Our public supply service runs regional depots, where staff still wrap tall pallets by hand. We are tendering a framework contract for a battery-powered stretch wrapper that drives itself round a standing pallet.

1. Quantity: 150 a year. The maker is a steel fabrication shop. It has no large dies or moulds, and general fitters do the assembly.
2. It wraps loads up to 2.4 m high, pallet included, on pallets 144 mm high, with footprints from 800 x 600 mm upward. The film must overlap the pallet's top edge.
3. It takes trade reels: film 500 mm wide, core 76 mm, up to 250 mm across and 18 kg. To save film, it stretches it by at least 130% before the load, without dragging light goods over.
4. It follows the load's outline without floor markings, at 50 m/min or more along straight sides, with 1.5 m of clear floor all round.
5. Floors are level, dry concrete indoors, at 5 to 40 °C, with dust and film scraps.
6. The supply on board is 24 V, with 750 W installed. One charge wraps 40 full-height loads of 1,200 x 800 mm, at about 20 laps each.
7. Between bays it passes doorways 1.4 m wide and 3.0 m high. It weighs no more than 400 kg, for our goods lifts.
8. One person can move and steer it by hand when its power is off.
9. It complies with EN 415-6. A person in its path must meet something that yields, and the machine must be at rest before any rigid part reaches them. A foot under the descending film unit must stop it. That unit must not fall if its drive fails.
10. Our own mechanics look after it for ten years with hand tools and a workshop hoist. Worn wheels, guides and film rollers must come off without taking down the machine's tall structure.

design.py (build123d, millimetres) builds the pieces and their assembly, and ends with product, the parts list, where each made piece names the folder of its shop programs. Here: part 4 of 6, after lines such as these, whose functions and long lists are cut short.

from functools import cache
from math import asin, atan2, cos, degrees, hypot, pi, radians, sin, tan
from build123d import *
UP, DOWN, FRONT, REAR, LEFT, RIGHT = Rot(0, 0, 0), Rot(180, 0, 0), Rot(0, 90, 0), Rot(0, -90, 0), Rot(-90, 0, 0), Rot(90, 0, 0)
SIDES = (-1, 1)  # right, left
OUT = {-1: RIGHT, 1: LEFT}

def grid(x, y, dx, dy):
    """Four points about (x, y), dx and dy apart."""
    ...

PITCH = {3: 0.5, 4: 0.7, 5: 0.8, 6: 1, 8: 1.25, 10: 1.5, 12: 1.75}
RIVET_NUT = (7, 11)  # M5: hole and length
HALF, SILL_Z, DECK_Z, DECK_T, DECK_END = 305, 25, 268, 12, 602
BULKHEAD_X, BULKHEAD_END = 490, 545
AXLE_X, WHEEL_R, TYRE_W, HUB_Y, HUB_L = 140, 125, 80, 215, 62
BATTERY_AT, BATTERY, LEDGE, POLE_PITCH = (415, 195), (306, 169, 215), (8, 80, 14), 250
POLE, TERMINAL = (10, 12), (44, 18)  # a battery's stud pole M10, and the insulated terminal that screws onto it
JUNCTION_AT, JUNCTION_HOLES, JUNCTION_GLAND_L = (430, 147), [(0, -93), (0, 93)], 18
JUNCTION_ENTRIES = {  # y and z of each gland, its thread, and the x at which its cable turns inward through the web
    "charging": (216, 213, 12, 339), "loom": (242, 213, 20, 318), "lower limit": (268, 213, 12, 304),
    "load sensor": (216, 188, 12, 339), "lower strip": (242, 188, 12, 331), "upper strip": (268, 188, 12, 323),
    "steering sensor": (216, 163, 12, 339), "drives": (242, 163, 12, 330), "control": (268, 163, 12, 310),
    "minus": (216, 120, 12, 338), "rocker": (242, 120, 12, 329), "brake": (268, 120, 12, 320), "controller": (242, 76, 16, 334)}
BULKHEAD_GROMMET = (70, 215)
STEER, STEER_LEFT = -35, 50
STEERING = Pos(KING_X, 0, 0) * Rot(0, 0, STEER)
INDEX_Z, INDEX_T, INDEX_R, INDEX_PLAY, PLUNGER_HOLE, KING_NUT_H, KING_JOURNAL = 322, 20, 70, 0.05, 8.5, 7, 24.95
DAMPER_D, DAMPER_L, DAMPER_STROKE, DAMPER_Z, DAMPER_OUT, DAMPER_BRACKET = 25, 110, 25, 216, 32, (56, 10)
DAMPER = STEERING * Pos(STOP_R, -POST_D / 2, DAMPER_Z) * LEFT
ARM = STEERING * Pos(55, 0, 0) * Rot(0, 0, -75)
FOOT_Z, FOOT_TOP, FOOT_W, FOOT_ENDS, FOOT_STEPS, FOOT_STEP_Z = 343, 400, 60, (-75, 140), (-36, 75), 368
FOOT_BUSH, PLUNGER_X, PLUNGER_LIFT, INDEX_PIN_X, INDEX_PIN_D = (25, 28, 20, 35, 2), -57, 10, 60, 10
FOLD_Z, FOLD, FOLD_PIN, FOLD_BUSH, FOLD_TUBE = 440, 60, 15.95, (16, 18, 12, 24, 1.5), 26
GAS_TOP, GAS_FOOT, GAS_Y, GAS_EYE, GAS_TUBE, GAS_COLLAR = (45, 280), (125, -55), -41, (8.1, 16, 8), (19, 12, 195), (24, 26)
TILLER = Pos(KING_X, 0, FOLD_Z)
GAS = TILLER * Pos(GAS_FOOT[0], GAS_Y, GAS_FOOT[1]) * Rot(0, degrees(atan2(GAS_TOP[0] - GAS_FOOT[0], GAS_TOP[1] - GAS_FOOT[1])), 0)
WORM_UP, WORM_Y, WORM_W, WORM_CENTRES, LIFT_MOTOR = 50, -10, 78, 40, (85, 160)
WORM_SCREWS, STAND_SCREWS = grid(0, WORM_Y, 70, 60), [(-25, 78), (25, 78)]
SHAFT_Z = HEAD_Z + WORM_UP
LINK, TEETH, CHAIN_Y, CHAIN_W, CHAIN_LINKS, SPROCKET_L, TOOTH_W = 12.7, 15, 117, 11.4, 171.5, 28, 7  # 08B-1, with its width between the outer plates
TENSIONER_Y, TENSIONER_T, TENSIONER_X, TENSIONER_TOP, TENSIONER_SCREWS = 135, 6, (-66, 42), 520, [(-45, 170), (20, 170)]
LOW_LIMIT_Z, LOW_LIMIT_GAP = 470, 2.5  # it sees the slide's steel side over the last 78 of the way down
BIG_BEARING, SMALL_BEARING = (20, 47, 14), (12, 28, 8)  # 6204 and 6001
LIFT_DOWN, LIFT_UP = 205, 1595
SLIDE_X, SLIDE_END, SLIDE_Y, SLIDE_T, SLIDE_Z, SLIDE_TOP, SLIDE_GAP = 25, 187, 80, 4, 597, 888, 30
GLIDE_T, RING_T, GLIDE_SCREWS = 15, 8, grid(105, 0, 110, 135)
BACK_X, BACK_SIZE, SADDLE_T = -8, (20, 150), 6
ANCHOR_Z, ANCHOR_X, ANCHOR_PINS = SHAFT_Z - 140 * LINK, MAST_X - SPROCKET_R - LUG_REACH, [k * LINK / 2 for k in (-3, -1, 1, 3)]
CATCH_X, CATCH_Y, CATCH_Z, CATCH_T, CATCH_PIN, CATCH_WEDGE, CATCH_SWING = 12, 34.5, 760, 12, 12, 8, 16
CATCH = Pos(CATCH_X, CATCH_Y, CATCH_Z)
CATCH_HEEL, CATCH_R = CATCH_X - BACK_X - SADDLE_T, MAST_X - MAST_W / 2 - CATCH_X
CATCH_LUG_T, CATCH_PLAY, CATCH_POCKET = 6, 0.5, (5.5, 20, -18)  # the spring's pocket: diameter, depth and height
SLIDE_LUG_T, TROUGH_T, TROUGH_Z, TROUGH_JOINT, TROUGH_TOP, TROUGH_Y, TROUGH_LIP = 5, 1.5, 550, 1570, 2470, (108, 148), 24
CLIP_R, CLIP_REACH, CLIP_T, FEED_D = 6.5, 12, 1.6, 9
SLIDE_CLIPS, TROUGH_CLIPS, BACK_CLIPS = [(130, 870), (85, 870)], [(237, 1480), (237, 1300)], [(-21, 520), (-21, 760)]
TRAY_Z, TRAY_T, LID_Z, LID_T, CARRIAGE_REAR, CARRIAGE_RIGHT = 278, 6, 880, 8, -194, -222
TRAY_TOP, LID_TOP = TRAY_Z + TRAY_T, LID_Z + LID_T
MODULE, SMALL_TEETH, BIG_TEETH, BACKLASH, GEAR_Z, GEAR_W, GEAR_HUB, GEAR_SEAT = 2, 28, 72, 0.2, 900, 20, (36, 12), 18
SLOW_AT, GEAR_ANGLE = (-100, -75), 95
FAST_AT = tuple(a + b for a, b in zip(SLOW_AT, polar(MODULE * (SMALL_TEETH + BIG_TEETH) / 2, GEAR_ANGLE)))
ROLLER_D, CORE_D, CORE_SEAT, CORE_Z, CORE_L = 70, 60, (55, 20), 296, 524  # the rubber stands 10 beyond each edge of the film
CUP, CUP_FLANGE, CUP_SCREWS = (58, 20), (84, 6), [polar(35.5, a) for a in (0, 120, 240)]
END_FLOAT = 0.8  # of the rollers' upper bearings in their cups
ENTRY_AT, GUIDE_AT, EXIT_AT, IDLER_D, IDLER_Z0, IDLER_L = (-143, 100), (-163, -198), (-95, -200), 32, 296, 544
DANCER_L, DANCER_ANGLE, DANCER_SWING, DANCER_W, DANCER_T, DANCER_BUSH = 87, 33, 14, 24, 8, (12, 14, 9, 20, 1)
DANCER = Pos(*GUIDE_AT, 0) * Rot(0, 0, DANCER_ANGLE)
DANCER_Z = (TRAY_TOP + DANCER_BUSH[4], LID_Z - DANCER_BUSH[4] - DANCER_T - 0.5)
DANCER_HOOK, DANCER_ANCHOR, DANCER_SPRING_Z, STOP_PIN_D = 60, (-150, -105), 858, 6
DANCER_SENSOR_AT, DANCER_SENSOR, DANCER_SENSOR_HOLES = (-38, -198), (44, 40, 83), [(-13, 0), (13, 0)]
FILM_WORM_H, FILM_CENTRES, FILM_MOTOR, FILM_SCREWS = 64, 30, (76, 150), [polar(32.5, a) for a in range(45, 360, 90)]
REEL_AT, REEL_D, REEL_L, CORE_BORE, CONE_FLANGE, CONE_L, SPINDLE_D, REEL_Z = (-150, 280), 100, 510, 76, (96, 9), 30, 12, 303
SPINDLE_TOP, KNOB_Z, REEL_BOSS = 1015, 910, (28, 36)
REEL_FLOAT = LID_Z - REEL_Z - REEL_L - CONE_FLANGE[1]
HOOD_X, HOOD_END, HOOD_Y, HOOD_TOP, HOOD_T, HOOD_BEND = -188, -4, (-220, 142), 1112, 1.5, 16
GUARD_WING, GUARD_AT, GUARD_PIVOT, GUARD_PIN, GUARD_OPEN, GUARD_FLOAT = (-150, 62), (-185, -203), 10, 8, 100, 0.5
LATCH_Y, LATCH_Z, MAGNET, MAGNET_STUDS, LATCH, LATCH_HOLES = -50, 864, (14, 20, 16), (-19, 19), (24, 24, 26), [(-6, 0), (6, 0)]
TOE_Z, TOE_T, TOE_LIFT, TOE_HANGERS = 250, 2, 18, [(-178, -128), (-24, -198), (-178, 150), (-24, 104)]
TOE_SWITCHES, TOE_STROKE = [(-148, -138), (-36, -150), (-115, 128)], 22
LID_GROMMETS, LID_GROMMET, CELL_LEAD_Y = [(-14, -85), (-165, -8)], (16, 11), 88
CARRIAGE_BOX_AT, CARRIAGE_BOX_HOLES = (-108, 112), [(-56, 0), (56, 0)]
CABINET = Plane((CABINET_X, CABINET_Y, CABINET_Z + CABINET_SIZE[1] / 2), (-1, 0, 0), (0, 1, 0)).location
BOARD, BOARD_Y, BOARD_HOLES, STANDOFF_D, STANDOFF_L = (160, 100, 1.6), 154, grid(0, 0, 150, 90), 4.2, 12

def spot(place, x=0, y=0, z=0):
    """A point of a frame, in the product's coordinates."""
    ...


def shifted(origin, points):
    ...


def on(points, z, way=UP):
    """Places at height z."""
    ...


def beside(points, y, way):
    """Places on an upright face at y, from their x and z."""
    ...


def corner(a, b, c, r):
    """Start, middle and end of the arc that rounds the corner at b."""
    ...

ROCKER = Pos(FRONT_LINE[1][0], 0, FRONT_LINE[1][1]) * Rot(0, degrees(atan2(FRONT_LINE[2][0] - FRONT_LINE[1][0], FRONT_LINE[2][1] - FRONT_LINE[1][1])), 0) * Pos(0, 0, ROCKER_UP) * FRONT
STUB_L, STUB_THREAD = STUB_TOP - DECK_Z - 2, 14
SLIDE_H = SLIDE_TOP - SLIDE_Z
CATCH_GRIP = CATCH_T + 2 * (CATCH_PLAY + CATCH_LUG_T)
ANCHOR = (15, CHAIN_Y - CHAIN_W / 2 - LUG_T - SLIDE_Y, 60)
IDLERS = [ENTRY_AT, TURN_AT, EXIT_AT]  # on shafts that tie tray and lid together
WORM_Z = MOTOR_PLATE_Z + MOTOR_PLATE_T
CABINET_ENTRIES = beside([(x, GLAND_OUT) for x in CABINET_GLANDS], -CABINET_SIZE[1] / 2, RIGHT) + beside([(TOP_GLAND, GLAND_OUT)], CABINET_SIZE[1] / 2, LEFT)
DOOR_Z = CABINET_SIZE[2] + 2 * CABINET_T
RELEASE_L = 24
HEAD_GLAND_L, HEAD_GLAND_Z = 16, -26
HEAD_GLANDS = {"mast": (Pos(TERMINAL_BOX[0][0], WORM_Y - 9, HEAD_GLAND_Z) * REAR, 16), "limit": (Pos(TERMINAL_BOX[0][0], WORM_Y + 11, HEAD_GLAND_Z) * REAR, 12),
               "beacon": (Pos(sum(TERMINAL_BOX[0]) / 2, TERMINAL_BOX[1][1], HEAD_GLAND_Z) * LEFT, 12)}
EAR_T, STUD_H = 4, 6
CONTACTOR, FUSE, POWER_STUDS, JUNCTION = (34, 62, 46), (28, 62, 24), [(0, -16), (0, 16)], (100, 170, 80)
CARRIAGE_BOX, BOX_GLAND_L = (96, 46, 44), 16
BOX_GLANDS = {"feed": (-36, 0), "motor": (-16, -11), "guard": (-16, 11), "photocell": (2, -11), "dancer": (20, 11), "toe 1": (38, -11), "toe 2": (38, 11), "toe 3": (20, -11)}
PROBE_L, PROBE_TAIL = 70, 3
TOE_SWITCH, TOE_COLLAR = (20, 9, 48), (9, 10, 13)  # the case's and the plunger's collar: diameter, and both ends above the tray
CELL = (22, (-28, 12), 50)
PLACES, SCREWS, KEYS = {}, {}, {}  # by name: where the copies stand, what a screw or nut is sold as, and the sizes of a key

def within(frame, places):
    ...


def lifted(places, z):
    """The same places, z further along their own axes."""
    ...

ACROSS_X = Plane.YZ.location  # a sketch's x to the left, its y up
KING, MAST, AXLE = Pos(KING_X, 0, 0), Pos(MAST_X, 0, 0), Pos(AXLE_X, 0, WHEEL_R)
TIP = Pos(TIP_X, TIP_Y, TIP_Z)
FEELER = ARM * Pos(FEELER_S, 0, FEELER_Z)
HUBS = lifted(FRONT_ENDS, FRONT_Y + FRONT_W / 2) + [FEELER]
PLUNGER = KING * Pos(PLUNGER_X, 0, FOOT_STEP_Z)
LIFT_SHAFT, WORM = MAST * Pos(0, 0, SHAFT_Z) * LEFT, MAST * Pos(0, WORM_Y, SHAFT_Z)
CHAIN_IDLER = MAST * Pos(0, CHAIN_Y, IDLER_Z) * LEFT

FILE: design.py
LOW_LIMIT, LOW_LIMIT_NUT = (MAST * Pos(0, y, LOW_LIMIT_Z) * LEFT for y in (SLIDE_Y + LOW_LIMIT_GAP, TENSIONER_Y + TENSIONER_T))
ANCHOR_PLACE = Pos(ANCHOR_X, SLIDE_Y + ANCHOR[1] / 2, ANCHOR_Z)
ANCHOR_HOLES = beside([(ANCHOR_X, ANCHOR_Z + z) for z in ANCHOR_PINS], CHAIN_Y - CHAIN_W / 2, LEFT)
ATTACHMENTS = [place for s in SIDES for place in beside([(ANCHOR_X, ANCHOR_Z + k * LINK) for k in SIDES], CHAIN_Y + s * CHAIN_W / 2, OUT[s])]
GLIDES = [Pos(0, 0, SLIDE_Z) * DOWN, Pos(0, 0, SLIDE_TOP)]  # under the slide the halves lie turned over, and so change sides
GLIDE_PLACES = [glide * place for glide in GLIDES for place in on(GLIDE_SCREWS, GLIDE_T)]
CATCH_PIN_PLACE = CATCH * Pos(0, -CATCH_GRIP / 2, 0) * LEFT
CATCH_SPRING_PLACE = CATCH * Pos(-CATCH_HEEL, 0, CATCH_POCKET[2]) * FRONT
CLIPS = [*(place * Rot(0, 0, -90) for place in beside(SLIDE_CLIPS, SLIDE_Y, LEFT)), *(place * Rot(0, 0, 180) for place in beside(BACK_CLIPS, -BACK_SIZE[1] / 2, RIGHT)),
         *(place * Rot(0, 0, 180) for place in beside(TROUGH_CLIPS, TROUGH_Y[1] + TROUGH_T, LEFT))]
TOE_SWITCH_PLACES, CARRIAGE_BOX_PLACE = on(TOE_SWITCHES, TRAY_TOP), Pos(*CARRIAGE_BOX_AT, WORM_Z)
ROLLERS = [Pos(*FAST_AT), Pos(*SLOW_AT) * Rot(0, 0, 180 / BIG_TEETH + (GEAR_ANGLE - 90) * (1 + SMALL_TEETH / BIG_TEETH))]  # with the teeth in mesh
CUPS = on([FAST_AT, SLOW_AT], TRAY_TOP) + on([FAST_AT, SLOW_AT], LID_Z, DOWN)
ROLLER_BEARINGS = lifted(CUPS[:2] + lifted(CUPS[2:], END_FLOAT), CUP_FLANGE[1] - BIG_BEARING[2])
DANCER_ROLLER = DANCER * Pos(DANCER_L, 0)
IDLER_AXES = on(IDLERS, 0) + [DANCER, DANCER_ROLLER]
IDLER_BEARINGS = [axis * place for axis in IDLER_AXES for place in (Pos(0, 0, IDLER_Z0 + SMALL_BEARING[2]) * DOWN, Pos(0, 0, IDLER_Z0 + IDLER_L - SMALL_BEARING[2]))]
DANCER_ARMS = [DANCER * Pos(0, 0, DANCER_Z[0] + DANCER_T) * DOWN, DANCER * Pos(0, 0, DANCER_Z[1])]
HOOK_Z = DANCER_SPRING_Z - 5
REEL = Pos(*REEL_AT)
HOOD_FACE = Pos(HOOD_X, 0, 0) * ACROSS_X
PANEL = CABINET * Pos(0, 0, DOOR_Z)
CABINET_GLAND_PLACES = within(CABINET, CABINET_ENTRIES)
BOARD_POINTS = shifted((0, BOARD_Y), BOARD_HOLES)


# ---------------------------------------------------------------- pieces

BLUE, BLACK, ZINC, ALU = "#26365e paint", "#1c1d1f paint", "zinc steel", "aluminium"
DARK, RUBBER, SILVER = "#1c1d1f plastic", "black rubber", "#b9bcbf paint"
S235, DC01, C45, AL, POM = "mild steel S235", "steel DC01", "steel C45", "aluminium 6061-T6", "acetal (POM)"
S355, CRMO, WEAR = "structural steel S355", "alloy steel 42CrMo4", "wear steel 450 HB"


def each(*names):
    """The copies of these pieces; "Name-2" stands for itself, and "Name-1..4" for a run of them."""
    found = []
    for name in names:
        stem, _, number = name.rpartition("-")
        if number[0].isdigit():
            first, _, last = number.partition("..")
            found += [f"{stem}-{k}" for k in range(int(first), int(last or first) + 1)]
        else:
            found += [f"{name}-{k + 1}" for k in range(len(PLACES.get(name, [None])))]
    return found


def made(material, finish, *names, **more):
    return {name: {"folder": name.lower().replace(" ", "_").replace("-", "_"), "material": material, "finish": finish, **more} for name in names}


def unit(sold_as, material, finish, grams, *threads, **more):
    return {"bought": sold_as, "material": material, "finish": finish, "grams": grams, **({"threads": list(threads)} if threads else {}), **more}


def thread(male, d, place, length, pitch=None):
    """From a place, against the way that it looks."""
    return {"male": male, "d": d, "pitch": pitch or PITCH[d], "from": list(spot(place)), "to": list(spot(place, z=-length))}


def tapped(places, d, depth):
    return [thread(False, d, place, depth) for place in places]


def gland(d, grams):
    return unit(f"cable gland M{d} x 1.5, polyamide", "PA6", DARK, grams, thread(True, d, UP, 8, 1.5))


def washer(size, grams):
    return unit(f"washer {size}", S235, ZINC, grams)


TRANSAXLE = "transaxle gearbox 30:1 with differential, 24 V 300 W motor and spring-applied brake of 4 N m with hand release and its switch, two positive-opening contacts"
LIFT_DRIVE = "worm gearbox 040, 80:1, with 24 V 250 W motor, brake and Hall encoder"
FILM_DRIVE = "worm gearbox 030, 10:1, with 24 V 150 W motor"
DRIVE_WHEEL, FEELER_WHEEL = "drive wheel 250 x 80, solid rubber, bore 25 with keyway", "wheel 300 x 100, foamed tyre on a ribbed hub"
GAS_SPRING, INDEX_PLUNGER = "gas spring 8/19, stroke 140, 200 N", "indexing plunger M16 x 1.5, pin 8, with its spring"
CHAIN = "roller chain ISO 606 08B-1, 358 links, with a connecting link, and straight attachments M2 on both sides of two neighbouring outer links"
CHAIN_IDLER_UNIT, FLASHER = "idler sprocket 08B-1, 15 teeth, with ball bearing", "flashing beacon 24 V 3 W"
SHOCK_ABSORBER = "hydraulic shock absorber M25 x 1.5, stroke 25, 100 J, with return spring and end stop"
TOE_SWITCH_UNIT = "sprung plunger switch M12 x 1, two positive-opening contacts, opens after 1.5, stroke 22, 24 V 3 A"

MADE = {
    **made(S235, BLACK, "Deck plate", "Skirt", "Right web", "Left web", "Bulkhead", "Axle seat", "Spring anchor", "Anti-tip lug", "Steering housing", "Steering plate",
           "Steering post", "Fork cheek", "Band clamp", "Tensioner", "Carriage tray", "Carriage lid", "Spindle boss", "Motor plate", "Film peg", "Damper bracket", "Guard pivot", "Lid rail"),
    **made(S235, BLUE, "Tiller side", "Fold tube", "Handle bar", "Right slide side", "Left slide side", "Slide saddle", "Slide ring", "Slide lug", "Catch lug", "Chain anchor",
           "Column foot", "Column", "Cabinet bracket"),
    **made(S235, ZINC, "Film post", "Battery clamp", "Seal sleeve", "Wheel spacer", "Stop bush", "Feeler arm", "Feeler boss", "Sensor shelf", "Tiller fork",
           "Mast base", "Mast", "Mast gusset", "Socket stub", "Cable duct", "Mast plug", "Head plate", "Shaft spacer", "Beacon plate", "Idler spacer", "Dancer arm", "Trough arm"),
    **made(WEAR, "blackened steel", "Catch cam"),
    **made(S355, BLACK, "Kingpin", "Feeler bracket"),
    **made(CRMO, ZINC, "Index plate", "Photocell rod"),
    **made(DC01, BLUE, "Right panel", "Left panel", "Nose cover", "Nose rim", "Right cover wall", "Left cover wall", "Cover top", "Tiller back", "Tiller front", "Cabinet", "Cabinet door"),
    **made(DC01, BLACK, "Chain guard", "Chain lid", "Cable trough", "Roller guard", "Toe guard", "Hood shell", "Hood rear", "Hood front"),
    **made(C45, ZINC, "Feeler rod", "Fold pin", "Idler shaft", "Dancer shaft", "Dancer pivot", "Reel stub", "Reel spindle", "Catch pin", "Toe hanger"),
    **made(C45, "steel", "Front axle", "Lift shaft", "Lower journal", "Fast journal", "Slow journal", "Fast gear"),
    **made(S235, "steel", "Roller core"),
    **made(AL, ALU, "Tiller foot", "Bearing stand", "Bearing cup", "Motor pillar", "Idler tube"),
    **made(AL, BLUE, "Carriage back"),
    **made(POM, "#e9e7df plastic", "Right glide", "Left glide", "Slow gear"),
    **made(POM, DARK, "Reel cone"),
    **made("PP", DARK, "Outer band", "Inner band"),
    **made("rubber NBR", RUBBER, "Roller rubber", "Stop rubber"),
    **made("acrylic", "#30343a clear", "Smoked pane"),
    **made("acrylic", "clear", "Clear pane"),
    **made("spring steel", ZINC, "Steering spring", "Dancer spring", "Catch spring"),
    **made("FR4", "green", "Logic board"),
    **made(S235, BLACK, "Guard hinge"),
    **made(S235, ZINC, "Link spacer"),
    **made(DC01, BLACK, "Upper trough"),
}


def bought():
    return {
        **{name: {"bought": sold_as, "finish": ZINC} for name, sold_as in SCREWS.items()},
        **{name: unit(f"parallel key DIN 6885 {form} {w} x {h} x {length}", C45, "steel", round(w * h * length * 0.0075)) for name, (form, w, h, length) in KEYS.items()},
        **{name: {"bought": sold_as} for name, sold_as in (
            ("Panel stud", "STUD M5x16"), ("Clinch nut", "CLINCH M5"), ("Chain guard nut", "CLINCH M5"), ("Cabinet nut", "CLINCH M4"), ("Display nut", "CLINCH M4"), ("Standoff", "STANDOFF M3x12"),
            ("Guard stud", "STUD M5x16"), ("Trough nut", "CLINCH M5"), ("End nut", "CLINCH M4"), ("Catch clip", "DIN6799 8"),
            ("Mast washer", "ISO7089 M12"), ("Fold clip", "DIN6799 12"), ("Cone clip", "DIN6799 8"), ("Gas clip", "DIN6799 6"))},
        **{f"{name} bearing {ring}": {"bought": f"BEARING {size}"} for name, size in (("Wheel", 6203), ("Lift", 6204), ("Roller", 6204), ("Idler", 6001)) for ring in ("inner", "outer")},
        "Index pin": unit("grooved pin ISO 8740 10 x 40", C45, ZINC, 24),
        "Dancer stop": unit("grooved pin ISO 8740 6 x 20", C45, ZINC, 4),
        "Guard stop": unit("grooved pin ISO 8740 6 x 16", C45, ZINC, 3),
        "Cross pin": unit("grooved pin ISO 8740 4 x 24", C45, ZINC, 2),
        "Rivet nut": unit("blind rivet nut M5, thin head", S235, ZINC, 1, thread(False, 5, UP, RIVET_NUT[1])),
        "Hub washer": washer("10.5 x 36 x 3", 22),
        "Kingpin washer": washer("10.5 x 36 x 3", 22),
        "Stop washer": washer("DIN 9021 10.5 x 30 x 2.5", 12),
        "Axle washer": washer("DIN 9021 8.4 x 24 x 2", 6),
        "Shaft washer": washer("6.4 x 26 x 2.5", 10),
        "Glide washer": washer("DIN 9021 6.4 x 18 x 1.6", 3),
        "Stand shim": unit("laminated shim 80 x 20 x 1.5, peeled to about 1 in layers of 0.05", "stainless steel 304", "steel", 12),
        "Anti-tip wheel": unit("polyurethane wheel 80 x 28, plain bore 15", "PA6", "#2a2b2d plastic", 130),
        "Anti-tip bush": unit("axle sleeve 15 x 10.2 x 34", S235, ZINC, 25),
        "Transaxle": unit(TRANSAXLE, "aluminium A380", ALU, 8200),
        "Drive motor": unit(TRANSAXLE, S235, BLACK, 6200),
        "Brake switch": unit(TRANSAXLE, "PA6", "#b3261e plastic", 25),
        "Half shaft": unit(TRANSAXLE, C45, "steel", 570, *tapped([Pos(0, 0, HUB_L - 1)], 10, 24)),
        "Brake release": unit("locking pull knob M16 x 1.5 with Bowden cable", "PA6", "#d8b21c plastic", 90, thread(True, 16, UP, RELEASE_L, 1.5)),
        "Drive hub": unit(DRIVE_WHEEL, "aluminium A356", ALU, 1100),
        "Drive tyre": unit(DRIVE_WHEEL, "rubber", RUBBER, 2100),
        "Battery": unit("lead-acid battery 12 V 100 Ah, 306 x 169 x 215, stud poles M10", "PP", DARK, 30000,
                        *(thread(True, POLE[0], Pos(s * POLE_PITCH / 2, 0, BATTERY[2] + POLE[1]), POLE[1]) for s in SIDES)),
        "Pole fuse": unit("insulated battery terminal M10 with two fuses, 100 A and 40 A", "PA6", "#b3261e plastic", 110, *tapped([DOWN], POLE[0], POLE[1] + 2)),
        "Pole terminal": unit("insulated battery terminal M10", "PA6", DARK, 60, *tapped([DOWN], POLE[0], POLE[1] + 2)),
        "Traction controller": unit("reversing DC motor controller 24 V 50 A with enable input and fast-switching brake output", "aluminium A380", ALU, 520),
        "Contactor": unit("DC contactor 80 A, coil 24 V 7 W", "PA6", DARK, 350),
        "Main fuse": unit("fuse holder with strip fuse 63 A", "PA6", DARK, 110),
        "Junction box": unit("junction box with 13 glands, terminals, and fuses of 40 A, 5 A and 2 A", "ABS", "#8c9094 plastic", 780),
        "Carriage box": unit("junction box with 8 glands and terminals", "ABS", "#8c9094 plastic", 190),
        "Isolator": unit("battery isolator switch 100 A", "PA6", "#b3261e plastic", 190),
        "Charge socket": unit("battery connector 50 A, 24 V, with charging interlock contact", "PC", "#b3261e plastic", 50),
        "Lead gland": gland(16, 7),
        "Loom gland": gland(20, 10),
        "Gland nut": unit("locknut M20 x 1.5, polyamide", "PA6", DARK, 2, thread(False, 20, DOWN, 6, 1.5)),
        "Grommet": unit("rubber grommet 22, for a hole of 28", "rubber", RUBBER, 4),
        "Trough grommet": unit("rubber grommet 22, for a hole of 28 in sheet of 1.5", "rubber", RUBBER, 2),
        "Type plate": unit("self-adhesive aluminium type plate 72 x 30", "aluminium 1050-H14", ALU, 3),
        "Duct grommet": unit("snap-in strain relief grommet for cables of 9 to 10, for a hole of 20", "TPE", RUBBER, 3),
        "Edge strip": unit("rubber edge strip for plate of 8", "rubber", RUBBER, 5),
        "Lead grommet": unit("rubber grommet 6, for a hole of 10", "rubber", RUBBER, 1),
        "Lid grommet": unit("rubber grommet 11, for a hole of 16", "rubber", RUBBER, 2),
        "Cable clip": unit("cushioned P-clip 9, 12 wide", S235, ZINC, 6),
        "Energy chain end": unit("end bracket with strain relief for an energy chain 16 x 17", "PA6", DARK, 8),
        "Proximity sensor": unit("inductive sensor M12 x 1, 24 V, range 4, 70 long", "brass C360", "nickel", 34, thread(True, 12, DOWN, PROBE_L - PROBE_TAIL, 1)),
        "Steering sensor": unit("analogue inductive sensor M12 x 1, 24 V, 0 to 6 mm, 0 to 10 V, 70 long", "brass C360", "nickel", 34, thread(True, 12, DOWN, PROBE_L - PROBE_TAIL, 1)),
        "Taper cup": unit("taper roller bearing 30206", "bearing steel 100Cr6", "steel", 75),
        "Taper cone": unit("taper roller bearing 30206", "bearing steel 100Cr6", "steel", 155),
        "Lip seal": unit("shaft seal 40 x 62 x 7, NBR", "rubber NBR", RUBBER, 14),
        "Kingpin nut": unit("slotted locknut KM6, M30 x 1.5", C45, "steel", 43, thread(False, 30, DOWN, KING_NUT_H, 1.5)),
        "Steered wheel": unit("polyurethane wheel 160 x 50 on an aluminium centre, seats 40", "aluminium A356", "#b8842c plastic", 1150),
        "Eye bolt": unit("eye bolt DIN 444 LB M10 x 80", S235, ZINC, 80, thread(True, 10, Pos(0, 0, -20), 60)),
        "Damper body": unit(SHOCK_ABSORBER, C45, "blackened steel", 280, thread(True, DAMPER_D, UP, DAMPER_L, 1.5)),
        "Damper rod": unit(SHOCK_ABSORBER, C45, "chrome", 35),
        "Damper nut": unit("locknut M25 x 1.5", S235, ZINC, 24, thread(False, DAMPER_D, DOWN, 8, 1.5)),
        "Bumper switch": unit("ribbon safety contact strip 14 x 4, 1150 long, 5 N, 24 V, with 8k2 end resistor, on a clip profile for an edge of 5", "TPE", DARK, 110),
        "Load sensor": unit("ultrasonic sensor 24 V 2 W", "ABS", "#2f8f83 plastic", 110),
        "Rod cap": unit("rubber end cap for a bar of 20", "rubber", RUBBER, 8),
        "Feeler hub": unit(FEELER_WHEEL, "PP", "#a9adb0 plastic", 520),
        "Feeler tyre": unit(FEELER_WHEEL, "rubber", "#232426 rubber", 1900),
        "Foot bush": unit("flanged bronze bush 25 x 28 x 20", "phosphor bronze", "bronze", 27),
        "Fold bush": unit("flanged bronze bush 16 x 18 x 12", "phosphor bronze", "bronze", 8),
        "Dancer bush": unit("flanged plastic bush 12 x 14 x 9", POM, "#4a4c4f plastic", 1),
        "Plunger body": unit(INDEX_PLUNGER, C45, "blackened steel", 45, thread(True, 16, UP, 23, 1.5)),
        "Plunger pin": unit(INDEX_PLUNGER, C45, DARK, 40),
        "Grip": unit("rubber handle grip for a bar of 25, 153 long", "rubber", RUBBER, 48),
        "Rocker switch": unit("snap-in rocker switch (on)-off-(on), two poles, 24 V 10 A, for a cut-out 30 x 22", "PA6", DARK, 16),
        "Gas stud": unit("pivot stud M8 for a gas spring's eye, with clip groove", C45, ZINC, 16, thread(True, 8, UP, 10)),
        "Gas tube": unit(GAS_SPRING, S235, BLACK, 190),
        "Gas rod": unit(GAS_SPRING, C45, "chrome", 80),
        "Mast connector": unit("circular power connector M23, 4 poles of 30 A and 5 for signals, keyed plug in its socket with rear thread M20 x 1.5", "zinc", "nickel", 110, thread(True, 20, UP, STUB_THREAD - 2, 1.5)),
        "Buffer": unit("rubber buffer 20 x 18 with stud M6 x 10", "rubber", RUBBER, 12, thread(True, 6, UP, 10)),
        "Limit sensor": unit("inductive block sensor 24 V, range 12", "PA6", DARK, 45),
        "Lift gearbox": unit(LIFT_DRIVE, "aluminium A380", SILVER, 2000, *tapped(on([(x, y - WORM_Y) for x, y in WORM_SCREWS], -WORM_UP, DOWN), 6, 12)),
        "Lift output": unit(LIFT_DRIVE, C45, "steel", 340),
        "Lift motor": unit(LIFT_DRIVE, S235, SILVER, 4000),
        "Terminal box": unit(LIFT_DRIVE, "PA6", DARK, 120),
        "Lift sprocket": unit("sprocket 08B-1, 15 teeth, bore 20 with keyway", C45, "steel", 330),
        "Idler sprocket": unit(CHAIN_IDLER_UNIT, C45, "steel", 180),
        "Idler race": unit(CHAIN_IDLER_UNIT, "bearing steel 100Cr6", "steel", 35),
        "Lift chain": unit(CHAIN, C45, "blackened steel", 3150),
        "Attachment link": unit(CHAIN, C45, "blackened steel", 6),
        "Beacon base": unit(FLASHER, "ABS", "#e8e6df plastic", 70),
        "Beacon lens": unit(FLASHER, "PC", "#f0a81e plastic", 40),
        "Film gearbox": unit(FILM_DRIVE, "aluminium A380", SILVER, 1100, *tapped(on(FILM_SCREWS, 0, DOWN), 6, 13)),
        "Film output": unit(FILM_DRIVE, C45, "steel", 240),
        "Film motor": unit(FILM_DRIVE, S235, SILVER, 2600),
        "Arm hook": unit("grooved pin with neck DIN 1469 6 x 25", C45, ZINC, 5),
        "Lid hook": unit("grooved pin with neck DIN 1469 6 x 35", C45, ZINC, 7),
        "Dancer sensor": unit("optical distance sensor 24 V, 10 to 50 mm, 0 to 10 V", "ABS", "#9a9d9f plastic", 160, *tapped(on(DANCER_SENSOR_HOLES, 0), 5, 10)),
        "Toe switch": unit(TOE_SWITCH_UNIT, "zinc", DARK, 60, thread(True, 12, Pos(0, 0, TOE_SWITCH[1]), TOE_SWITCH[1] + TRAY_T + 2, 1)),
        "Toe plunger": unit(TOE_SWITCH_UNIT, "stainless steel 304", "steel", 11),
        "Guard switch": unit("coded magnetic safety switch 24 V, two channels, with magnetic latch of 30 N", "PA6", "#b3261e plastic", 40, *tapped(on(LATCH_HOLES, 0), 5, 10)),
        "Guard magnet": unit("coded actuator for a magnetic safety switch", "PA6", "#b3261e plastic", 18),
        "Film reel": unit("reel of stretch film 500 wide, core 76", "LDPE", "#8b8d8c plastic", 1500, prop=True),
        "Spindle knob": unit("tapered knob with stud M6 x 10", "PA6", DARK, 10, thread(True, 6, UP, 10)),
        "Star knob": unit("star knob 40 with stud M8 x 16", "PA6", DARK, 28, thread(True, 8, DOWN, 16)),
        "Photocell": unit("diffuse photoelectric sensor 24 V with rod clamp", "ABS", DARK, 60, *tapped([Pos(0, CELL[1][1], 0) * LEFT], 4, 6)),
        "Motor driver": unit("DC motor driver 24 V 15 A, 30 A at the peak, with enable input and brake output", "aluminium 6063-T6", ALU, 300),
        "Safety controller": unit("programmable safety controller 24 V 4 W, 16 safe inputs, two of them for 8k2 contact strips, four safe outputs of 2 A, status outputs", "PA6", "#d8b21c plastic", 260),
        "Terminal strip": unit("strip of two-tier terminal blocks on its rail: 60 ways, 8 of them of 6 mm2 and 41 A, 4 fused at 2 A", "PA6", "#8c9094 plastic", 700),
        "Display": unit("operator panel with display and keys, 24 V 3 W", "ABS", "#8c9094 plastic", 330),
        "Start button": unit("push button 22, normally open, 24 V 3 A", "PA6", "#2e8b3d plastic", 35, thread(True, 22, UP, 14, 1.5)),
        "Reset button": unit("push button 22, two normally open contacts, 24 V 3 A, blue", "PA6", "#2456a8 plastic", 35, thread(True, 22, UP, 14, 1.5)),
        "Stop button": unit("emergency stop button 22, latching, two normally closed contacts, 24 V 3 A", "PA6", "#c0281e plastic", 55, thread(True, 22, UP, 14, 1.5)),
        "Ring nut": unit("ring nut M22 x 1.5 for a push button", "PA6", DARK, 3, thread(False, 22, DOWN, 7, 1.5)),
    }


# ---------------------------------------------------------------- bodies, joins and joints

IDLER_NAMES = "entry roller", "turn roller", "exit roller", "guide roller", "dancer roller"
TOE_PLUNGERS = "rear toe plunger", "front toe plunger", "left toe plunger"


def idler(k):
    return each(f"Idler tube-{k}", f"Idler bearing outer-{2 * k - 1}..{2 * k}")


def drive_wheel(k):
    return each(*(f"{name}-{k}" for name in ("Half shaft", "Wheel key", "Drive hub", "Drive tyre", "Hub washer", "Hub bolt")))


def roller(k, *names):
    return each(*(f"{name}-{k}" for name in ("Roller core", "Roller rubber", "Lower journal", "Roller bearing inner", "Gear key", "Gear screw")), f"Roller bearing inner-{k + 2}", *names)


def bodies():
    return {
        "chassis": ["Deck plate-1"],
        "right wheel": drive_wheel(1),
        "left wheel": drive_wheel(2),
        "anti-tip wheel": each("Anti-tip wheel"),
        "steering": each("Steering plate", "Kingpin", "Taper cone", "Seal sleeve", "Kingpin key", "Index plate", "Kingpin nut", "Kingpin washer", "Kingpin bolt", "Steering post", "Fork cheek",
                         "Front axle", "Wheel spacer", "Wheel bearing inner", "Axle washer-1..3", "Axle bolt", "Outer band", "Inner band", "Band clamp", "Band screw", "Bumper switch",
                         "Feeler bracket", "Feeler arm", "Arm bolt", "Feeler boss", "Boss bolt", "Lock nut-1", "Sensor shelf", "Load sensor", "Shelf screw", "Feeler rod", "Rod cap"),
        "damper rod": each("Damper rod"),
        "right steered wheel": each("Steered wheel-1", "Wheel bearing outer-1..2"),
        "left steered wheel": each("Steered wheel-2", "Wheel bearing outer-3..4"),
        "feeler wheel": each("Feeler hub", "Feeler tyre", "Wheel bearing outer-5..6"),
        "tiller foot": each("Tiller foot", "Foot bush", "Index pin", "Plunger body", "Tiller fork", "Fork screw", "Fold pin", "Fold clip", "Gas stud-1", "Gas clip-1"),
        "plunger": each("Plunger pin"),
        "tiller": each("Tiller side", "Tiller back", "Tiller front", "Fold tube", "Fold bush", "Handle bar", "Grip", "Rocker switch", "Gas stud-2", "Gas clip-2", "Axle washer-4", "Lock nut-2"),
        "gas tube": each("Gas tube"),
        "gas rod": each("Gas rod"),
        "lift shaft": each("Lift shaft", "Lift output", "Worm key", "Sprocket key", "Lift bearing inner", "Shaft spacer", "Lift sprocket", "Shaft washer", "Shaft screw"),
        "chain idler": each("Idler sprocket"),
        "carriage": each("Right slide side", "Left slide side", "Slide saddle", "Slide ring", "Right glide", "Left glide", "Glide washer", "Glide screw", "Chain anchor", "Attachment link", "Link spacer", "Anchor screw",
                         "Catch lug", "Catch pin", "Catch clip", "Catch spring", "Slide lug", "Energy chain end-1", "End screw-1..2", "Cable clip-1..4", "Clip screw-1..4",
                         "Carriage back", "Back screw", "Carriage tray", "Carriage lid", "Lid rail", "Lid grommet", "Frame screw", "Bearing cup", "Cup screw", "Roller bearing outer",
                         "Motor pillar", "Motor plate", "Pillar screw", "Film gearbox", "Film motor", "Flange screw", "Carriage box", "Box screw", "Idler shaft", "Idler screw", "Idler bearing inner-1..6",
                         "Dancer bush", "Lid hook", "Dancer stop", "Dancer spring", "Dancer sensor", "Sensor screw", "Guard switch", "Guard stop", "Toe switch", "Sensor nut-3..5",
                         "Reel stub", "Cone clip-1", "Spindle boss", "Star knob", "Hood shell", "Hood rear", "Hood front", "Smoked pane", "Clear pane", "Clinch nut", "Hood screw", "Hood top screw",
                         "Photocell rod", "Rod nut", "Photocell", "Photocell screw"),
        "catch": each("Catch cam"),
        "roller guard": each("Roller guard", "Guard hinge", "Guard pivot", "Guard stud", "Guard magnet", "Guard nut"),
        "fast roller": roller(1, "Fast journal", "Fast gear", "Film key", "Film output"),
        "slow roller": roller(2, "Slow journal", "Slow gear"),
        **{name: idler(k) for k, name in enumerate(IDLER_NAMES, 1)},
        "dancer": each("Dancer arm", "Dancer pivot", "Cross pin", "Dancer shaft", "Dancer screw", "Arm hook", "Idler bearing inner-7..10"),
        "reel": each("Reel cone-1"),
        "film reel": each("Film reel"),
        "reel spindle": each("Reel spindle", "Spindle knob", "Cone clip-2"),
        "upper cone": each("Reel cone-2"),
        "toe guard": each("Toe guard", "Toe hanger", "Toe screw"),
        **{name: [f"Toe plunger-{k}"] for k, name in enumerate(TOE_PLUNGERS, 1)},
    }


def join(kind, *pairs):
    """Each pair names two pieces; their copies go together in turn, or all of the first with one of the second."""
    found = []
    for first, second in pairs:
        a, b = each(first), each(second)
        found += [[copy, b[k * len(b) // len(a)], kind] for k, copy in enumerate(a)]
    return found


def joins():
    return [
        # MIG fillets; TIG on sheet under 3
        *join("weld", *((name, "Deck plate") for name in ("Skirt", "Right web", "Left web", "Bulkhead", "Spring anchor", "Damper bracket")),
              *((name, wall) for name in ("Right web", "Left web") for wall in ("Skirt", "Bulkhead")),
              ("Axle seat-1", "Right web"), ("Axle seat-2", "Left web"), ("Anti-tip lug", "Skirt"), ("Nose rim", "Nose cover"), ("Cover top-1", "Right cover wall"), ("Cover top-2", "Left cover wall"),
              *((name, "Steering plate") for name in ("Kingpin", "Steering post", "Fork cheek", "Feeler bracket")), ("Feeler boss", "Feeler arm"), ("Sensor shelf", "Feeler arm"),
              *(("Tiller side", name) for name in ("Tiller back", "Tiller front", "Fold tube", "Handle bar")),
              *((name, "Mast base") for name in ("Mast", "Mast gusset", "Socket stub")), ("Mast gusset", "Mast"), ("Cable duct", "Mast"), ("Trough arm", "Cable duct"),
              *((side, name) for side in ("Right slide side", "Left slide side") for name in ("Slide saddle", "Slide ring-1", "Slide ring-2")),
              ("Chain anchor", "Left slide side"), ("Slide lug", "Left slide side"), ("Catch lug", "Slide saddle"), ("Spindle boss", "Carriage lid"), ("Lid rail", "Carriage lid"),
              ("Guard hinge", "Roller guard"), ("Guard pivot", "Guard hinge"),
              ("Hood rear", "Hood shell"), ("Hood front", "Hood shell"), ("Column", "Column foot"), ("Column", "Cabinet bracket"), ("Cabinet bracket", "Cabinet")),
        *join("press", ("Panel stud-1..2", "Right panel"), ("Panel stud-3..4", "Left panel"), ("Clinch nut-1..2", "Hood rear"), ("Clinch nut-3..4", "Hood front"), ("Clinch nut-5", "Hood shell"), ("Standoff", "Cabinet"),
              ("Chain guard nut", "Chain guard"), ("Cabinet nut", "Cabinet"), ("Display nut", "Cabinet door"), ("Guard stud", "Roller guard"), ("End nut", "Cable trough"),
              ("Trough nut-1..3", "Cable trough"), ("Trough nut-4..6", "Upper trough"), ("Trough nut-7..8", "Cable trough"),
              ("Taper cup", "Steering housing"), ("Lip seal", "Steering housing"), ("Taper cone-1", "Kingpin"),  # the upper cone slides, and its nut sets the play
              ("Wheel bearing outer-1..4", "Steered wheel"), ("Wheel bearing outer-5..6", "Feeler hub"), ("Rod cap", "Feeler rod"),
              ("Foot bush", "Tiller foot"), ("Index pin", "Tiller foot"), ("Fold bush", "Fold tube"), ("Grip", "Handle bar"),
              ("Lift bearing inner", "Lift shaft"),
              ("Roller bearing inner-1..2", "Lower journal"), ("Roller bearing inner-3", "Fast journal"), ("Roller bearing inner-4", "Slow journal"),
              ("Idler bearing outer", "Idler tube"),
              ("Dancer bush-1", "Carriage tray"), ("Dancer bush-2", "Carriage lid"), ("Cross pin", "Dancer arm"), ("Cross pin", "Dancer pivot"), ("Guard stop", "Carriage tray"),
              ("Arm hook", "Dancer arm-2"), ("Lid hook", "Carriage lid"), ("Dancer stop-1..2", "Carriage lid"), ("Dancer stop-3..4", "Carriage tray")),
        *join("overmould", ("Roller rubber", "Roller core")),
        *join("glue", ("Smoked pane", "Hood rear"), ("Clear pane", "Hood rear"), ("Type plate", "Right cover wall"),
              ("Lower journal", "Roller core"), ("Fast journal", "Roller core-1"), ("Slow journal", "Roller core-2")),  # the journals with retaining compound
        *join("crimp", ("Rivet nut", "Cable duct")),
        *join("clamp", ("Bumper switch", "Outer band")),
        # Every screw and plain nut on the wheels, the steering, the tiller, the mast head and the carriage gets medium threadlocker, which isn't listed as a join
        *join("snap", ("Rocker switch", "Tiller front"), ("Grommet", "Bulkhead"), ("Duct grommet", "Cable duct"), ("Lead grommet", "Cable duct"), ("Lid grommet", "Carriage lid"),
              ("Trough grommet", "Upper trough"), ("Edge strip-1..2", "Right web"), ("Edge strip-3..4", "Left web")),
    ]


def axis_of(place):
    return [round(b - a, 6) for a, b in zip(spot(place), spot(place, z=1))]


def joint(name, parent, place, kind="hinge", **more):
    """The body of that name moves about, or along, the place's own z."""
    return {"name": name, "type": kind, "on": parent, "moves": more.pop("moves", name), "at": list(spot(place)), "axis": axis_of(place), **more}

JOINTS = [
    joint("right wheel", "chassis", AXLE * Pos(0, -HUB_Y, 0) * LEFT),
    joint("left wheel", "chassis", AXLE * Pos(0, HUB_Y, 0) * LEFT),
    joint("anti-tip wheel", "chassis", TIP * LEFT),
    joint("steering", "chassis", KING * Pos(0, 0, DECK_Z), range=[0, STEER_LEFT - STEER]),  # the smallest load, 600 x 600, takes it to 34.7 degrees right
    joint("damper rod", "chassis", DAMPER, "slide", range=[0, DAMPER_STROKE]),
    joint("right steered wheel", "steering", HUBS[0] * DOWN),
    joint("left steered wheel", "steering", HUBS[1]),
    joint("feeler wheel", "steering", FEELER),
    joint("tiller index", "steering", KING * Pos(0, 0, FOOT_TOP), moves="tiller foot", range=[STEER, 0], after={"plunger": PLUNGER_LIFT}, holds_by=["Plunger pin-1", "Index plate-1"]),
    joint("plunger", "tiller foot", PLUNGER, "slide", range=[0, PLUNGER_LIFT]),
    joint("tiller fold", "tiller foot", TILLER * LEFT, moves="tiller", range=[0, FOLD], holds_by=["Gas tube-1", "Gas rod-1"]),
    joint("gas swing", "tiller foot", GAS * LEFT, moves="gas tube"),
    joint("gas stroke", "gas tube", GAS * Pos(0, 0, GAS_TUBE[2]), "slide", moves="gas rod"),
    joint("lift", "chassis", MAST * Pos(0, 0, SLIDE_Z + SLIDE_H / 2), "slide", moves="carriage", range=[-LIFT_DOWN, LIFT_UP]),
    joint("lift shaft", "chassis", WORM * LEFT),
    joint("chain idler", "chassis", CHAIN_IDLER),
    joint("catch", "carriage", CATCH * RIGHT, range=[0, CATCH_SWING], holds_by="load"),
    *(joint(name, "carriage", Pos(*at, CORE_Z + CORE_L / 2)) for name, at in (("fast roller", FAST_AT), ("slow roller", SLOW_AT), *zip(IDLER_NAMES, IDLERS))),
    joint("dancer", "carriage", Pos(*GUIDE_AT, CORE_Z + CORE_L / 2), range=[-DANCER_SWING, 0]),
    joint("guide roller", "dancer", DANCER * Pos(0, 0, CORE_Z + CORE_L / 2)),
    joint("dancer roller", "dancer", DANCER_ROLLER * Pos(0, 0, CORE_Z + CORE_L / 2)),
    joint("reel", "carriage", REEL * Pos(0, 0, REEL_Z)),
    joint("film reel", "reel", REEL * Pos(0, 0, REEL_Z), "slide", range=[0, REEL_FLOAT], after={"upper cone.slide": REEL_FLOAT}, lifts_off=True),
    joint("reel spindle", "carriage", REEL * Pos(0, 0, KNOB_Z), "slide", range=[0, REEL_FLOAT], holds_by=["Star knob-1", "Reel spindle-1"]),
    joint("upper cone", "reel spindle", REEL * Pos(0, 0, REEL_Z + REEL_L), "turn-slide", range=[0, REEL_FLOAT], holds_by="load"),
    joint("roller guard", "carriage", Pos(*GUARD_AT, CORE_Z + CORE_L / 2), range=[0, GUARD_OPEN], holds_by="hand"),
    joint("toe guard", "carriage", Pos(*TOE_HANGERS[0], TOE_Z), "slide", range=[0, TOE_LIFT], holds_by="load"),
    *(joint(name, "carriage", place, "slide", range=[0, TOE_STROKE]) for name, place in zip(TOE_PLUNGERS, TOE_SWITCH_PLACES)),
]

STOPS_MET = [{"joint": name, "at": at, "between": pair} for name, at, *pair in (
    ("steering", 0, "Steering post-2", "Damper body-1"), ("steering", STEER_LEFT - STEER, "Steering post-2", "Stop rubber-1"),
    ("tiller index", 0, "Index pin-1", "Index plate-1"), ("tiller index", STEER, "Index pin-1", "Index plate-1"),
    ("plunger", 0, "Plunger pin-1", "Plunger body-1"), ("plunger", PLUNGER_LIFT, "Plunger pin-1", "Plunger body-1"),
    ("tiller fold", 0, "Tiller side-1", "Tiller foot-1"), ("tiller fold", FOLD, "Tiller side-1", "Tiller foot-1"),
    ("lift", -LIFT_DOWN, "Left glide-1", "Buffer-1"), ("lift", LIFT_UP, "Right glide-2", "Buffer-3"),
    ("dancer", 0, "Dancer arm-2", "Dancer stop-1"), ("dancer", -DANCER_SWING, "Dancer arm-2", "Dancer stop-2"),
    ("reel spindle", 0, "Reel cone-2", "Film reel-1"), ("reel spindle", REEL_FLOAT, "Reel cone-2", "Carriage lid-1"),
    ("catch", 0, "Catch cam-1", "Slide saddle-1"), ("catch", CATCH_SWING, "Catch cam-1", "Mast-1"),
    ("roller guard", 0, "Guard magnet-1", "Guard switch-1"), ("roller guard", GUARD_OPEN, "Guard hinge-1", "Guard stop-1"),
    ("toe guard", 0, "Toe hanger-1", "Carriage tray-1"), ("toe guard", TOE_LIFT, "Toe guard-1", "Bearing cup-1"))]


# ---------------------------------------------------------------- order of assembly

X, Y, Z = (1, 0, 0), (0, 1, 0), (0, 0, 1)


def minus(way):
    return tuple(-v for v in way)


def put(way, travel, *names):
    """Each name is a step; all come from one side."""
    return [{"put": each(name) if isinstance(name, str) else each(*name), "from": list(way), "travel": travel} for name in names]


def fit(travel, *names, turn=UP):
    """Each copy comes along its own axis."""
    steps = []
    for name in names:
        ways = {}
        for copy in each(name):
            stem, _, k = copy.rpartition("-")
            ways.setdefault(tuple(axis_of(PLACES[stem][int(k) - 1] * turn)), []).append(copy)
        steps += [{"put": group, "from": list(way), "travel": travel} for way, group in ways.items()]
    return steps


def along_path(name, *moves):
    """From its place outward."""
    return {"put": each(name), "path": [list(move) for move in moves]}


def bench(name, way, travel, *steps):
    """What is built aside, and then comes in as one."""
    return [{"group": name, "steps": list(steps)}, {"put": [f"@{name}"], "from": list(way), "travel": travel}]


def first(name):
    return {"put": each(name)}


def bearing(name, k):
    return f"{name} bearing inner-{k}", f"{name} bearing outer-{k}"


def wheel_steps(k, *centre):
    """A wheel with its two bearings and the spacer between them."""
    way = axis_of(HUBS[k - 1])
    return [{"put": each(*centre)}, *put(minus(way), 40, bearing("Wheel", 2 * k - 1)), *put(way, 80, f"Wheel spacer-{k + 2}", bearing("Wheel", 2 * k))]


def idler_steps(k, shaft):
    return [first(shaft), *put(minus(Z), 40, bearing("Idler", 2 * k - 1)), *put(Z, 600, f"Idler tube-{k}"), *put(Z, 60, bearing("Idler", 2 * k))]


def roller_steps(k, top):
    return [first(f"Roller core-{k}"), *put(Z, 560, f"Roller rubber-{k}"), *put(minus(Z), 30, f"Lower journal-{k}", bearing("Roller", k)), *put(Z, 30, top), *put(Z, 160, bearing("Roller", k + 2))]


def side_steps(s, k, side):
    out = (0, s, 0)
    return [*bench(f"{side} panel", out, 40, first(f"{side.title()} panel"), *put(minus(out), 20, f"Panel stud-{2 * k - 1}..{2 * k}")),
            {"group": f"{side} cover", "steps": [first(f"{side.title()} cover wall"), *put(Z, 20, f"Cover top-{k}")]}, {"put": [f"@{side} cover"], "path": [[0, 0, 20], [0, s * 280, 0]]}]


STEER_Y, ARM_Y = axis_of(STEERING * LEFT), axis_of(ARM * LEFT)


def order():
    return [
        # The welded chassis
        first("Deck plate"), *put(minus(Z), 250, "Skirt", "Bulkhead", "Right web", "Left web", "Spring anchor", "Damper bracket", "Axle seat"), *put(minus(X), 30, "Anti-tip lug"),
        # The power parts
        *fit(20, "Edge strip"), *put(minus(Y), 130, "Traction controller", "Contactor", "Main fuse"), *put(Y, 130, "Junction box"), *put(Z, 50, "Isolator", "Charge socket", "Brake release"), *fit(30, "Power screw", "Socket screw"),
        *fit(20, "Lead gland", "Loom gland-1..2"), *put(minus(X), 20, "Grommet"), *put(minus(X), 70, "Steering sensor"), *fit(50, "Sensor nut-1..2"),
        *put(X, 20, "Eye nut-1"), *put(X, 70, "Eye bolt"), *fit(30, "Eye nut-2"),
        *bench("anti-tip roller", minus(X), 100, first("Anti-tip wheel"), *put(Y, 40, "Anti-tip bush")), *fit(70, "Anti-tip bolt", "Anti-tip nut"),
        # Steering and traction
        *put(Z, 60, "Steering housing"), *fit(30, "Housing screw"), *put(minus(Z), 40, ("Taper cup-1", "Taper cone-1"), "Lip seal-1"), *fit(50, "Stop bush", "Stop rubber", "Stop washer", "Stop bolt"),
        *put(minus(STEER_Y), 70, ("Damper body", "Damper rod")), *fit(75, "Damper nut"),
        *bench("nose", Z, 100, first("Nose cover"), *put(minus(Z), 20, "Nose rim")), *fit(20, "Nose screw"),
        *bench("steering frame", minus(Z), 420, first("Steering plate"), *put(Z, 20, "Kingpin", "Steering post", "Feeler bracket"), *put(minus(Z), 20, "Fork cheek"),
               *put(STEER_Y, 140, "Front axle"), *fit(90, "Wheel spacer-1..2"),
               *bench("right steered wheel", minus(STEER_Y), 70, *wheel_steps(1, "Steered wheel-1")), *bench("left steered wheel", STEER_Y, 70, *wheel_steps(2, "Steered wheel-2")),
               *fit(25, "Axle washer-1..2", "Axle bolt-1..2")),
        *put(Z, 120, ("Taper cup-2", "Taper cone-2"), "Lip seal-2", "Seal sleeve"), *fit(15, "Kingpin key"), *put(Z, 100, "Index plate", "Kingpin nut"),
        *put(minus(Z), 260, "Steering spring"),  # it is hooked into the eye and stretched over the post
        *bench("drive axle", minus(Z), 280, {"put": each("Transaxle", "Drive motor", "Brake switch", "Half shaft")}, *fit(15, "Wheel key"),
               *put(minus(Y), 80, ("Drive hub-1", "Drive tyre-1")), *put(Y, 80, ("Drive hub-2", "Drive tyre-2")), *fit(30, "Hub washer", "Hub bolt")), *fit(40, "Axle screw"),  # the hub bolts go in with threadlocker
        *put(minus(Z), 120, "Inner band"), *bench("outer band", minus(Z), 120, first("Outer band"), *put(minus(Z), 20, "Bumper switch-1"), *put(Z, 20, "Bumper switch-2")), *fit(25, "Band clamp", "Band screw"),
        # Tiller
        *bench("tiller foot", Z, 100, first("Tiller foot"), *fit(40, "Foot bush"), *put(minus(Z), 30, "Index pin"), *put(Z, 50, ("Plunger body", "Plunger pin")),
               *put(minus(Y), 20, "Tiller fork-1"), *put(Y, 20, "Tiller fork-2"), *fit(30, "Fork screw", "Gas stud-1")), *put(Z, 30, "Kingpin washer", "Kingpin bolt"),
        *bench("tiller", Z, 100, first("Tiller side-1"), *put(Y, 20, "Tiller back", "Tiller front", "Fold tube", "Tiller side-2"), *put(Y, 240, "Handle bar"), *fit(20, "Fold bush"), *fit(160, "Grip"),
               *put(axis_of(ROCKER), 30, "Rocker switch"), *fit(20, "Axle washer-4", "Gas stud-2", "Lock nut-2")),
        *put(minus(Y), 90, "Fold pin"), *put(minus(X), 30, "Fold clip"), *put(minus(Y), 30, ("Gas tube", "Gas rod")), *fit(15, "Gas clip", turn=REAR),
        # Mast
        *bench("mast", Z, 30, first("Mast base"), *put(Z, 20, "Mast", "Socket stub"), *put(X, 40, "Mast gusset", "Cable duct"), *put(Y, 20, "Trough arm"),
               *fit(20, "Duct grommet", "Lead grommet", "Rivet nut", "Duct screw", "Buffer-1..2"), *put(minus(Y), 20, "Limit sensor"), *fit(35, "Limit screw"),
               *bench("trough", Y, 60, first("Cable trough"), *fit(10, "Trough nut-1..3", "Trough nut-7..8", "End nut"), *put(minus(X), 20, "Energy chain end-2"), *fit(15, "End screw-3..4", "Cable clip-5..6", "Clip screw-5..6")),
               *bench("upper trough", Y, 60, first("Upper trough"), *fit(10, "Trough nut-4..6", "Trough grommet")), *fit(15, "Trough screw"), *put(Z, 20, "Mast connector")), *fit(40, "Mast washer", "Mast bolt"),
        # The carriage is built on its slide, and both are threaded onto the mast from above
        *bench("carriage", Z, 2000,
               first("Right slide side"), *put(Y, 30, "Slide ring", "Left slide side", "Chain anchor", "Slide lug"), *bench("saddle", minus(X), 40, first("Slide saddle"), *put(X, 20, "Catch lug")),
               {"group": "catch", "steps": [first("Catch cam"), *put(minus(X), 30, "Catch spring")]}, {"put": ["@catch"], "path": [[70, 0, 0], [0, 0, 200]]},
               *put(minus(Y), 35, "Catch pin"), *fit(20, "Catch clip", turn=REAR),
               *fit(30, "Right glide", "Left glide", "Glide washer", "Glide screw"), *put(X, 20, "Energy chain end-1"), *fit(15, "End screw-1..2", "Cable clip-1..2", "Clip screw-1..2"),
               *put(minus(X), 20, "Carriage back"), *fit(40, "Back screw"), *fit(15, "Cable clip-3..4", "Clip screw-3..4"),
               *bench("tray", minus(Z), 20, first("Carriage tray"), *fit(30, "Bearing cup-1..2", "Cup screw-1..6"), *put(Z, 30, "Dancer stop-3..4", "Guard stop", "Dancer bush-1", "Reel stub"), *fit(25, "Idler screw-4"),
                      *put(Z, 50, "Reel cone-1"), *fit(20, "Cone clip-1", turn=REAR), *put(Z, 45, "Toe hanger", "Sensor nut-3..5", *((f"Toe switch-{k}", f"Toe plunger-{k}") for k in (1, 2, 3)))),
               *fit(30, "Frame screw-1..3"),
               *bench("fast roller", Z, 30, *roller_steps(1, "Fast journal")), *bench("slow roller", Z, 30, *roller_steps(2, "Slow journal")),
               *bench("guard", Z, 20, first("Roller guard"), *put(X, 20, "Guard hinge"), *fit(20, "Guard pivot", turn=DOWN), *put(minus(X), 20, "Guard stud"), *put(X, 20, "Guard magnet", "Guard nut")),
               {"group": "dancer", "steps": [*idler_steps(4, "Dancer pivot"), *bench("dancer roller", X, 40, *idler_steps(5, "Dancer shaft")), *put(minus(Z), 20, "Dancer arm-1"),
                                             *bench("upper arm", Z, 30, first("Dancer arm-2"), *put(minus(Z), 15, "Arm hook")), *fit(30, "Cross pin", "Dancer screw")]},
               {"put": ["@dancer"], "path": [[0, 0, 20], [0, -130, 0]]},
               *(step for k in (1, 2, 3) for step in bench(IDLER_NAMES[k - 1], Z, 20, *idler_steps(k, f"Idler shaft-{k}"))), *fit(25, "Idler screw-1..3"),
               *put(Z, 50, "Film reel"),  # the user loads it last, from the side, with the spindle raised
               *bench("spindle", Z, 50, first("Reel spindle"), *put(minus(Z), 60, "Reel cone-2"), *fit(20, "Cone clip-2", turn=REAR)),
               *bench("lid", Z, 160, first("Carriage lid"), *put(Z, 20, "Spindle boss"), *put(minus(Y), 20, "Lid rail"), *fit(30, "Bearing cup-3..4", "Cup screw-7..12"),
                      *put(minus(Z), 30, "Lid hook", "Dancer stop-1..2", "Dancer bush-2", "Dancer sensor", "Guard switch"), *fit(25, "Sensor screw", "Lid grommet")), *fit(30, "Frame screw-4..6", "Idler screw-5..7"),
               *put(Z, 20, "Spindle knob"), *put(minus(X), 20, "Star knob"), along_path("Dancer spring", (0, 0, -13.5), (0, -25, 0), (0, 0, 4.5), (0, -130, 0)),  # stretched over its pins
               *put(minus(Z), 40, "Toe guard"), *fit(15, "Toe screw"),
               *fit(12, "Gear key"), *put(Z, 120, "Fast gear", "Slow gear"), *fit(15, "Gear screw", "Film key"), *put(Z, 20, "Motor pillar"),
               *bench("film drive", Z, 90, first("Motor plate"), *put(Z, 20, ("Film gearbox", "Film output", "Film motor")), *fit(20, "Flange screw")), *fit(70, "Pillar screw"),
               *put(Z, 20, "Carriage box"), *fit(15, "Box screw"),
               {"group": "hood", "steps": [first("Hood shell"), *fit(15, "Clinch nut-5", "Hood top screw"), *bench("hood rear", minus(X), 40, first("Hood rear"), *fit(10, "Clinch nut-1..2")),
                                           *bench("hood front", X, 40, first("Hood front"), *fit(10, "Clinch nut-3..4")), *(along_path(name, (40, 0, 0), (0, 0, -260)) for name in ("Smoked pane", "Clear pane"))]},
               {"put": ["@hood"], "path": [[0, 0, 30], [-7, 0, 0], [0, 0, 210]]}, along_path("Hood screw-1", (0, 0, -27), (0, -120, 0)), *fit(25, *each("Hood screw-2..4")),
               *put(Z, 30, "Photocell rod"), *put(Z, 640, "Rod nut-1"), *fit(20, "Rod nut-2"), *put(Z, 70, "Photocell"), *fit(15, "Photocell screw")),
        # Mast head and chain
        *bench("mast head", Z, 40, first("Head plate"), *put(Z, 20, ("Lift gearbox", "Lift output", "Lift motor", "Terminal box")), *put(minus(Z), 20, "Mast plug"), *fit(45, "Gearbox screw", "Buffer-3..4"),
               *put(Z, 20, "Stand shim", "Bearing stand"), *bench("lift shaft", Y, 150, first("Lift shaft"), *fit(12, "Worm key"), *put(Y, 70, bearing("Lift", 1))), *fit(30, "Stand screw"),
               *put(Y, 50, "Shaft spacer"), *fit(12, "Sprocket key"), *put(Y, 40, "Lift sprocket"), *fit(20, "Shaft washer", "Shaft screw"),
               *put(Z, 20, "Beacon plate"), *fit(20, "Plate screw"), *put(Z, 20, ("Beacon base", "Beacon lens")), *fit(15, "Beacon screw")), *fit(20, "Plug screw"),
        *bench("tensioner", Y, 100, first("Tensioner"), *put(minus(Y), 20, "Idler spacer", ("Idler sprocket", "Idler race")), *fit(50, "Idler bolt", "Idler nut"),
               *bench("chain guard", minus(Y), 50, first("Chain guard"), *fit(10, "Chain guard nut")), *fit(15, "Chain guard screw"), *fit(70, "Proximity sensor", "Sensor nut-6")), *fit(25, "Tensioner screw"),
        {"put": each("Lift chain"), "in_place": "threaded"}, *put(Z, 70, "Attachment link"), *put(minus(X), 30, "Link spacer"), *fit(30, "Anchor screw"), *put(Y, 40, "Chain lid"), *fit(15, "Chain lid screw"),
        # Cabinet, batteries, covers and what stands out
        *bench("cabinet", Z, 30, first("Column"), *put(minus(Z), 20, "Column foot"), *put(Z, 20, "Cabinet bracket"),
               *bench("case", Y, 20, first("Cabinet"), *put(minus(Y), 20, "Standoff"), *fit(10, "Cabinet nut")), *put(Y, 110, "Logic board", "Motor driver", "Safety controller", "Terminal strip"),
               *fit(15, "Board screw", "Driver screw", "Loom gland-3..5", "Gland nut"),
               *bench("door", Y, 60, first("Cabinet door"), *fit(10, "Display nut"), *put(Y, 50, "Display", "Start button", "Reset button", "Stop button"), *fit(45, "Display screw", "Ring nut")), *fit(15, "Door screw")), *fit(25, "Column screw"),
        *put(Z, 30, "Battery", "Battery clamp", "Pole fuse", "Pole terminal"), *fit(25, "Clamp screw"), *side_steps(-1, 1, "right"), *side_steps(1, 2, "left"), *fit(20, "Panel nut", "Panel screw", *each("Cover screw")),
        *put(minus(X), 10, "Type plate"),
        *bench("film post", minus(X), 50, first("Film post"), *put(Z, 20, "Film peg"), *fit(20, "Post screw-3")), *fit(20, "Post screw-1..2"),
        *bench("feeler", Z, 100, first("Feeler arm"), *put(Z, 60, "Feeler boss"), *put(minus(ARM_Y), 20, "Sensor shelf"), *put(Z, 20, "Load sensor"), *fit(15, "Shelf screw"), *put(Z, 220, "Feeler rod"),
               *fit(20, "Lock nut-1", "Boss bolt"), *put(Z, 30, "Rod cap"), *bench("feeler wheel", minus(Z), 90, *wheel_steps(3, "Feeler hub", "Feeler tyre")), *fit(25, "Axle washer-3", "Axle bolt-3")), *fit(25, "Arm bolt"),
    ]


# ---------------------------------------------------------------- cables

def bent(d, points):
    """Points and directions along a cable; its corners are bent at three and a half diameters."""
    at = [Vector(p) for p in points]
    ways = [(b - a).normalized() for a, b in zip(at, at[1:])]
    stations = [(at[0], ways[0])]
    for k in range(1, len(at) - 1):
        start, _, end = corner(*at[k - 1:k + 2], 3.5 * d)
        stations += [(start, ways[k - 1]), (end, ways[k])]
    return stations + [(at[-1], ways[-1])]


def cable(d, finish, **runs):
    """runs: the corners of its way on each body."""
    return {"d": d, "finish": finish, "through": [[body, [round(v, 2) for v in point], [round(v, 4) for v in way]] for body, points in runs.items() for point, way in bent(d, points)]}


def seen(frame, *points):
    return [spot(frame, *p) for p in points]


def pole(x, s, toward):
    """From the side of a battery's terminal, level, to a point."""
    centre, end = Vector(BATTERY_AT[0] + x * POLE_PITCH / 2, s * BATTERY_AT[1], POLE_Z), Vector(*toward, POLE_Z)
    return [centre + (end - centre).normalized() * TERMINAL[0] / 2, end]


def onto(place, stud, height, out):
    """Comes down from `out` above the web onto a power stud."""
    return seen(place, (*stud, out), (*stud, EAR_T + height + STUD_H))


def from_junction(name, y, z=None):
    """Leaves its gland to the rear, turns inward through the web, and runs on to y."""
    gland_y, gland_z, _, x = JUNCTION_ENTRIES[name]
    return [(JUNCTION_AT[0] - JUNCTION[0] / 2 - JUNCTION_GLAND_L, gland_y, gland_z), (x, gland_y, gland_z), (x, y, z or gland_z)]


def through_grommet(name, k):
    """One of the four leads that pass the bulkhead."""
    (dy, dz), (y, z) = grid(0, 0, 9, 9)[k], BULKHEAD_GROMMET
    return [*from_junction(name, 125 - 10 * k), (400, y + dy, 195 + dz), (450, y + dy, z + dz), (BULKHEAD_X + 25, y + dy, z + dz)]


def into_head(name, out):
    """Comes straight from `out` into a gland of the lift motor's terminal box."""
    return seen(MAST * Pos(0, 0, SHAFT_Z) * HEAD_GLANDS[name][0], (0, 0, HEAD_GLAND_L + out), (0, 0, HEAD_GLAND_L))


def into_box(name, z):
    """Comes down from z into a gland of the carriage's box."""
    x, y, top = spot(CARRIAGE_BOX_PLACE, *BOX_GLANDS[name], EAR_T + CARRIAGE_BOX[2] + BOX_GLAND_L)
    return [(x, y, z), (x, y, top)]


def up_the_back(k, name):
    """One of the four leads that pass the lid's front grommet, from there to the box."""
    (dx, dy), (x, y), z = grid(0, 0, 4.2, 4.2)[k], LID_GROMMETS[0], 1026 + 6 * k
    down = into_box(name, z)
    return [(x + dx, y + dy, 850), (x + dx, y + dy, z), (x + dx, down[0][1], z), *down]


def in_clip(k):
    return spot(CLIPS[k], CLIP_REACH, 0, CLIP_R)
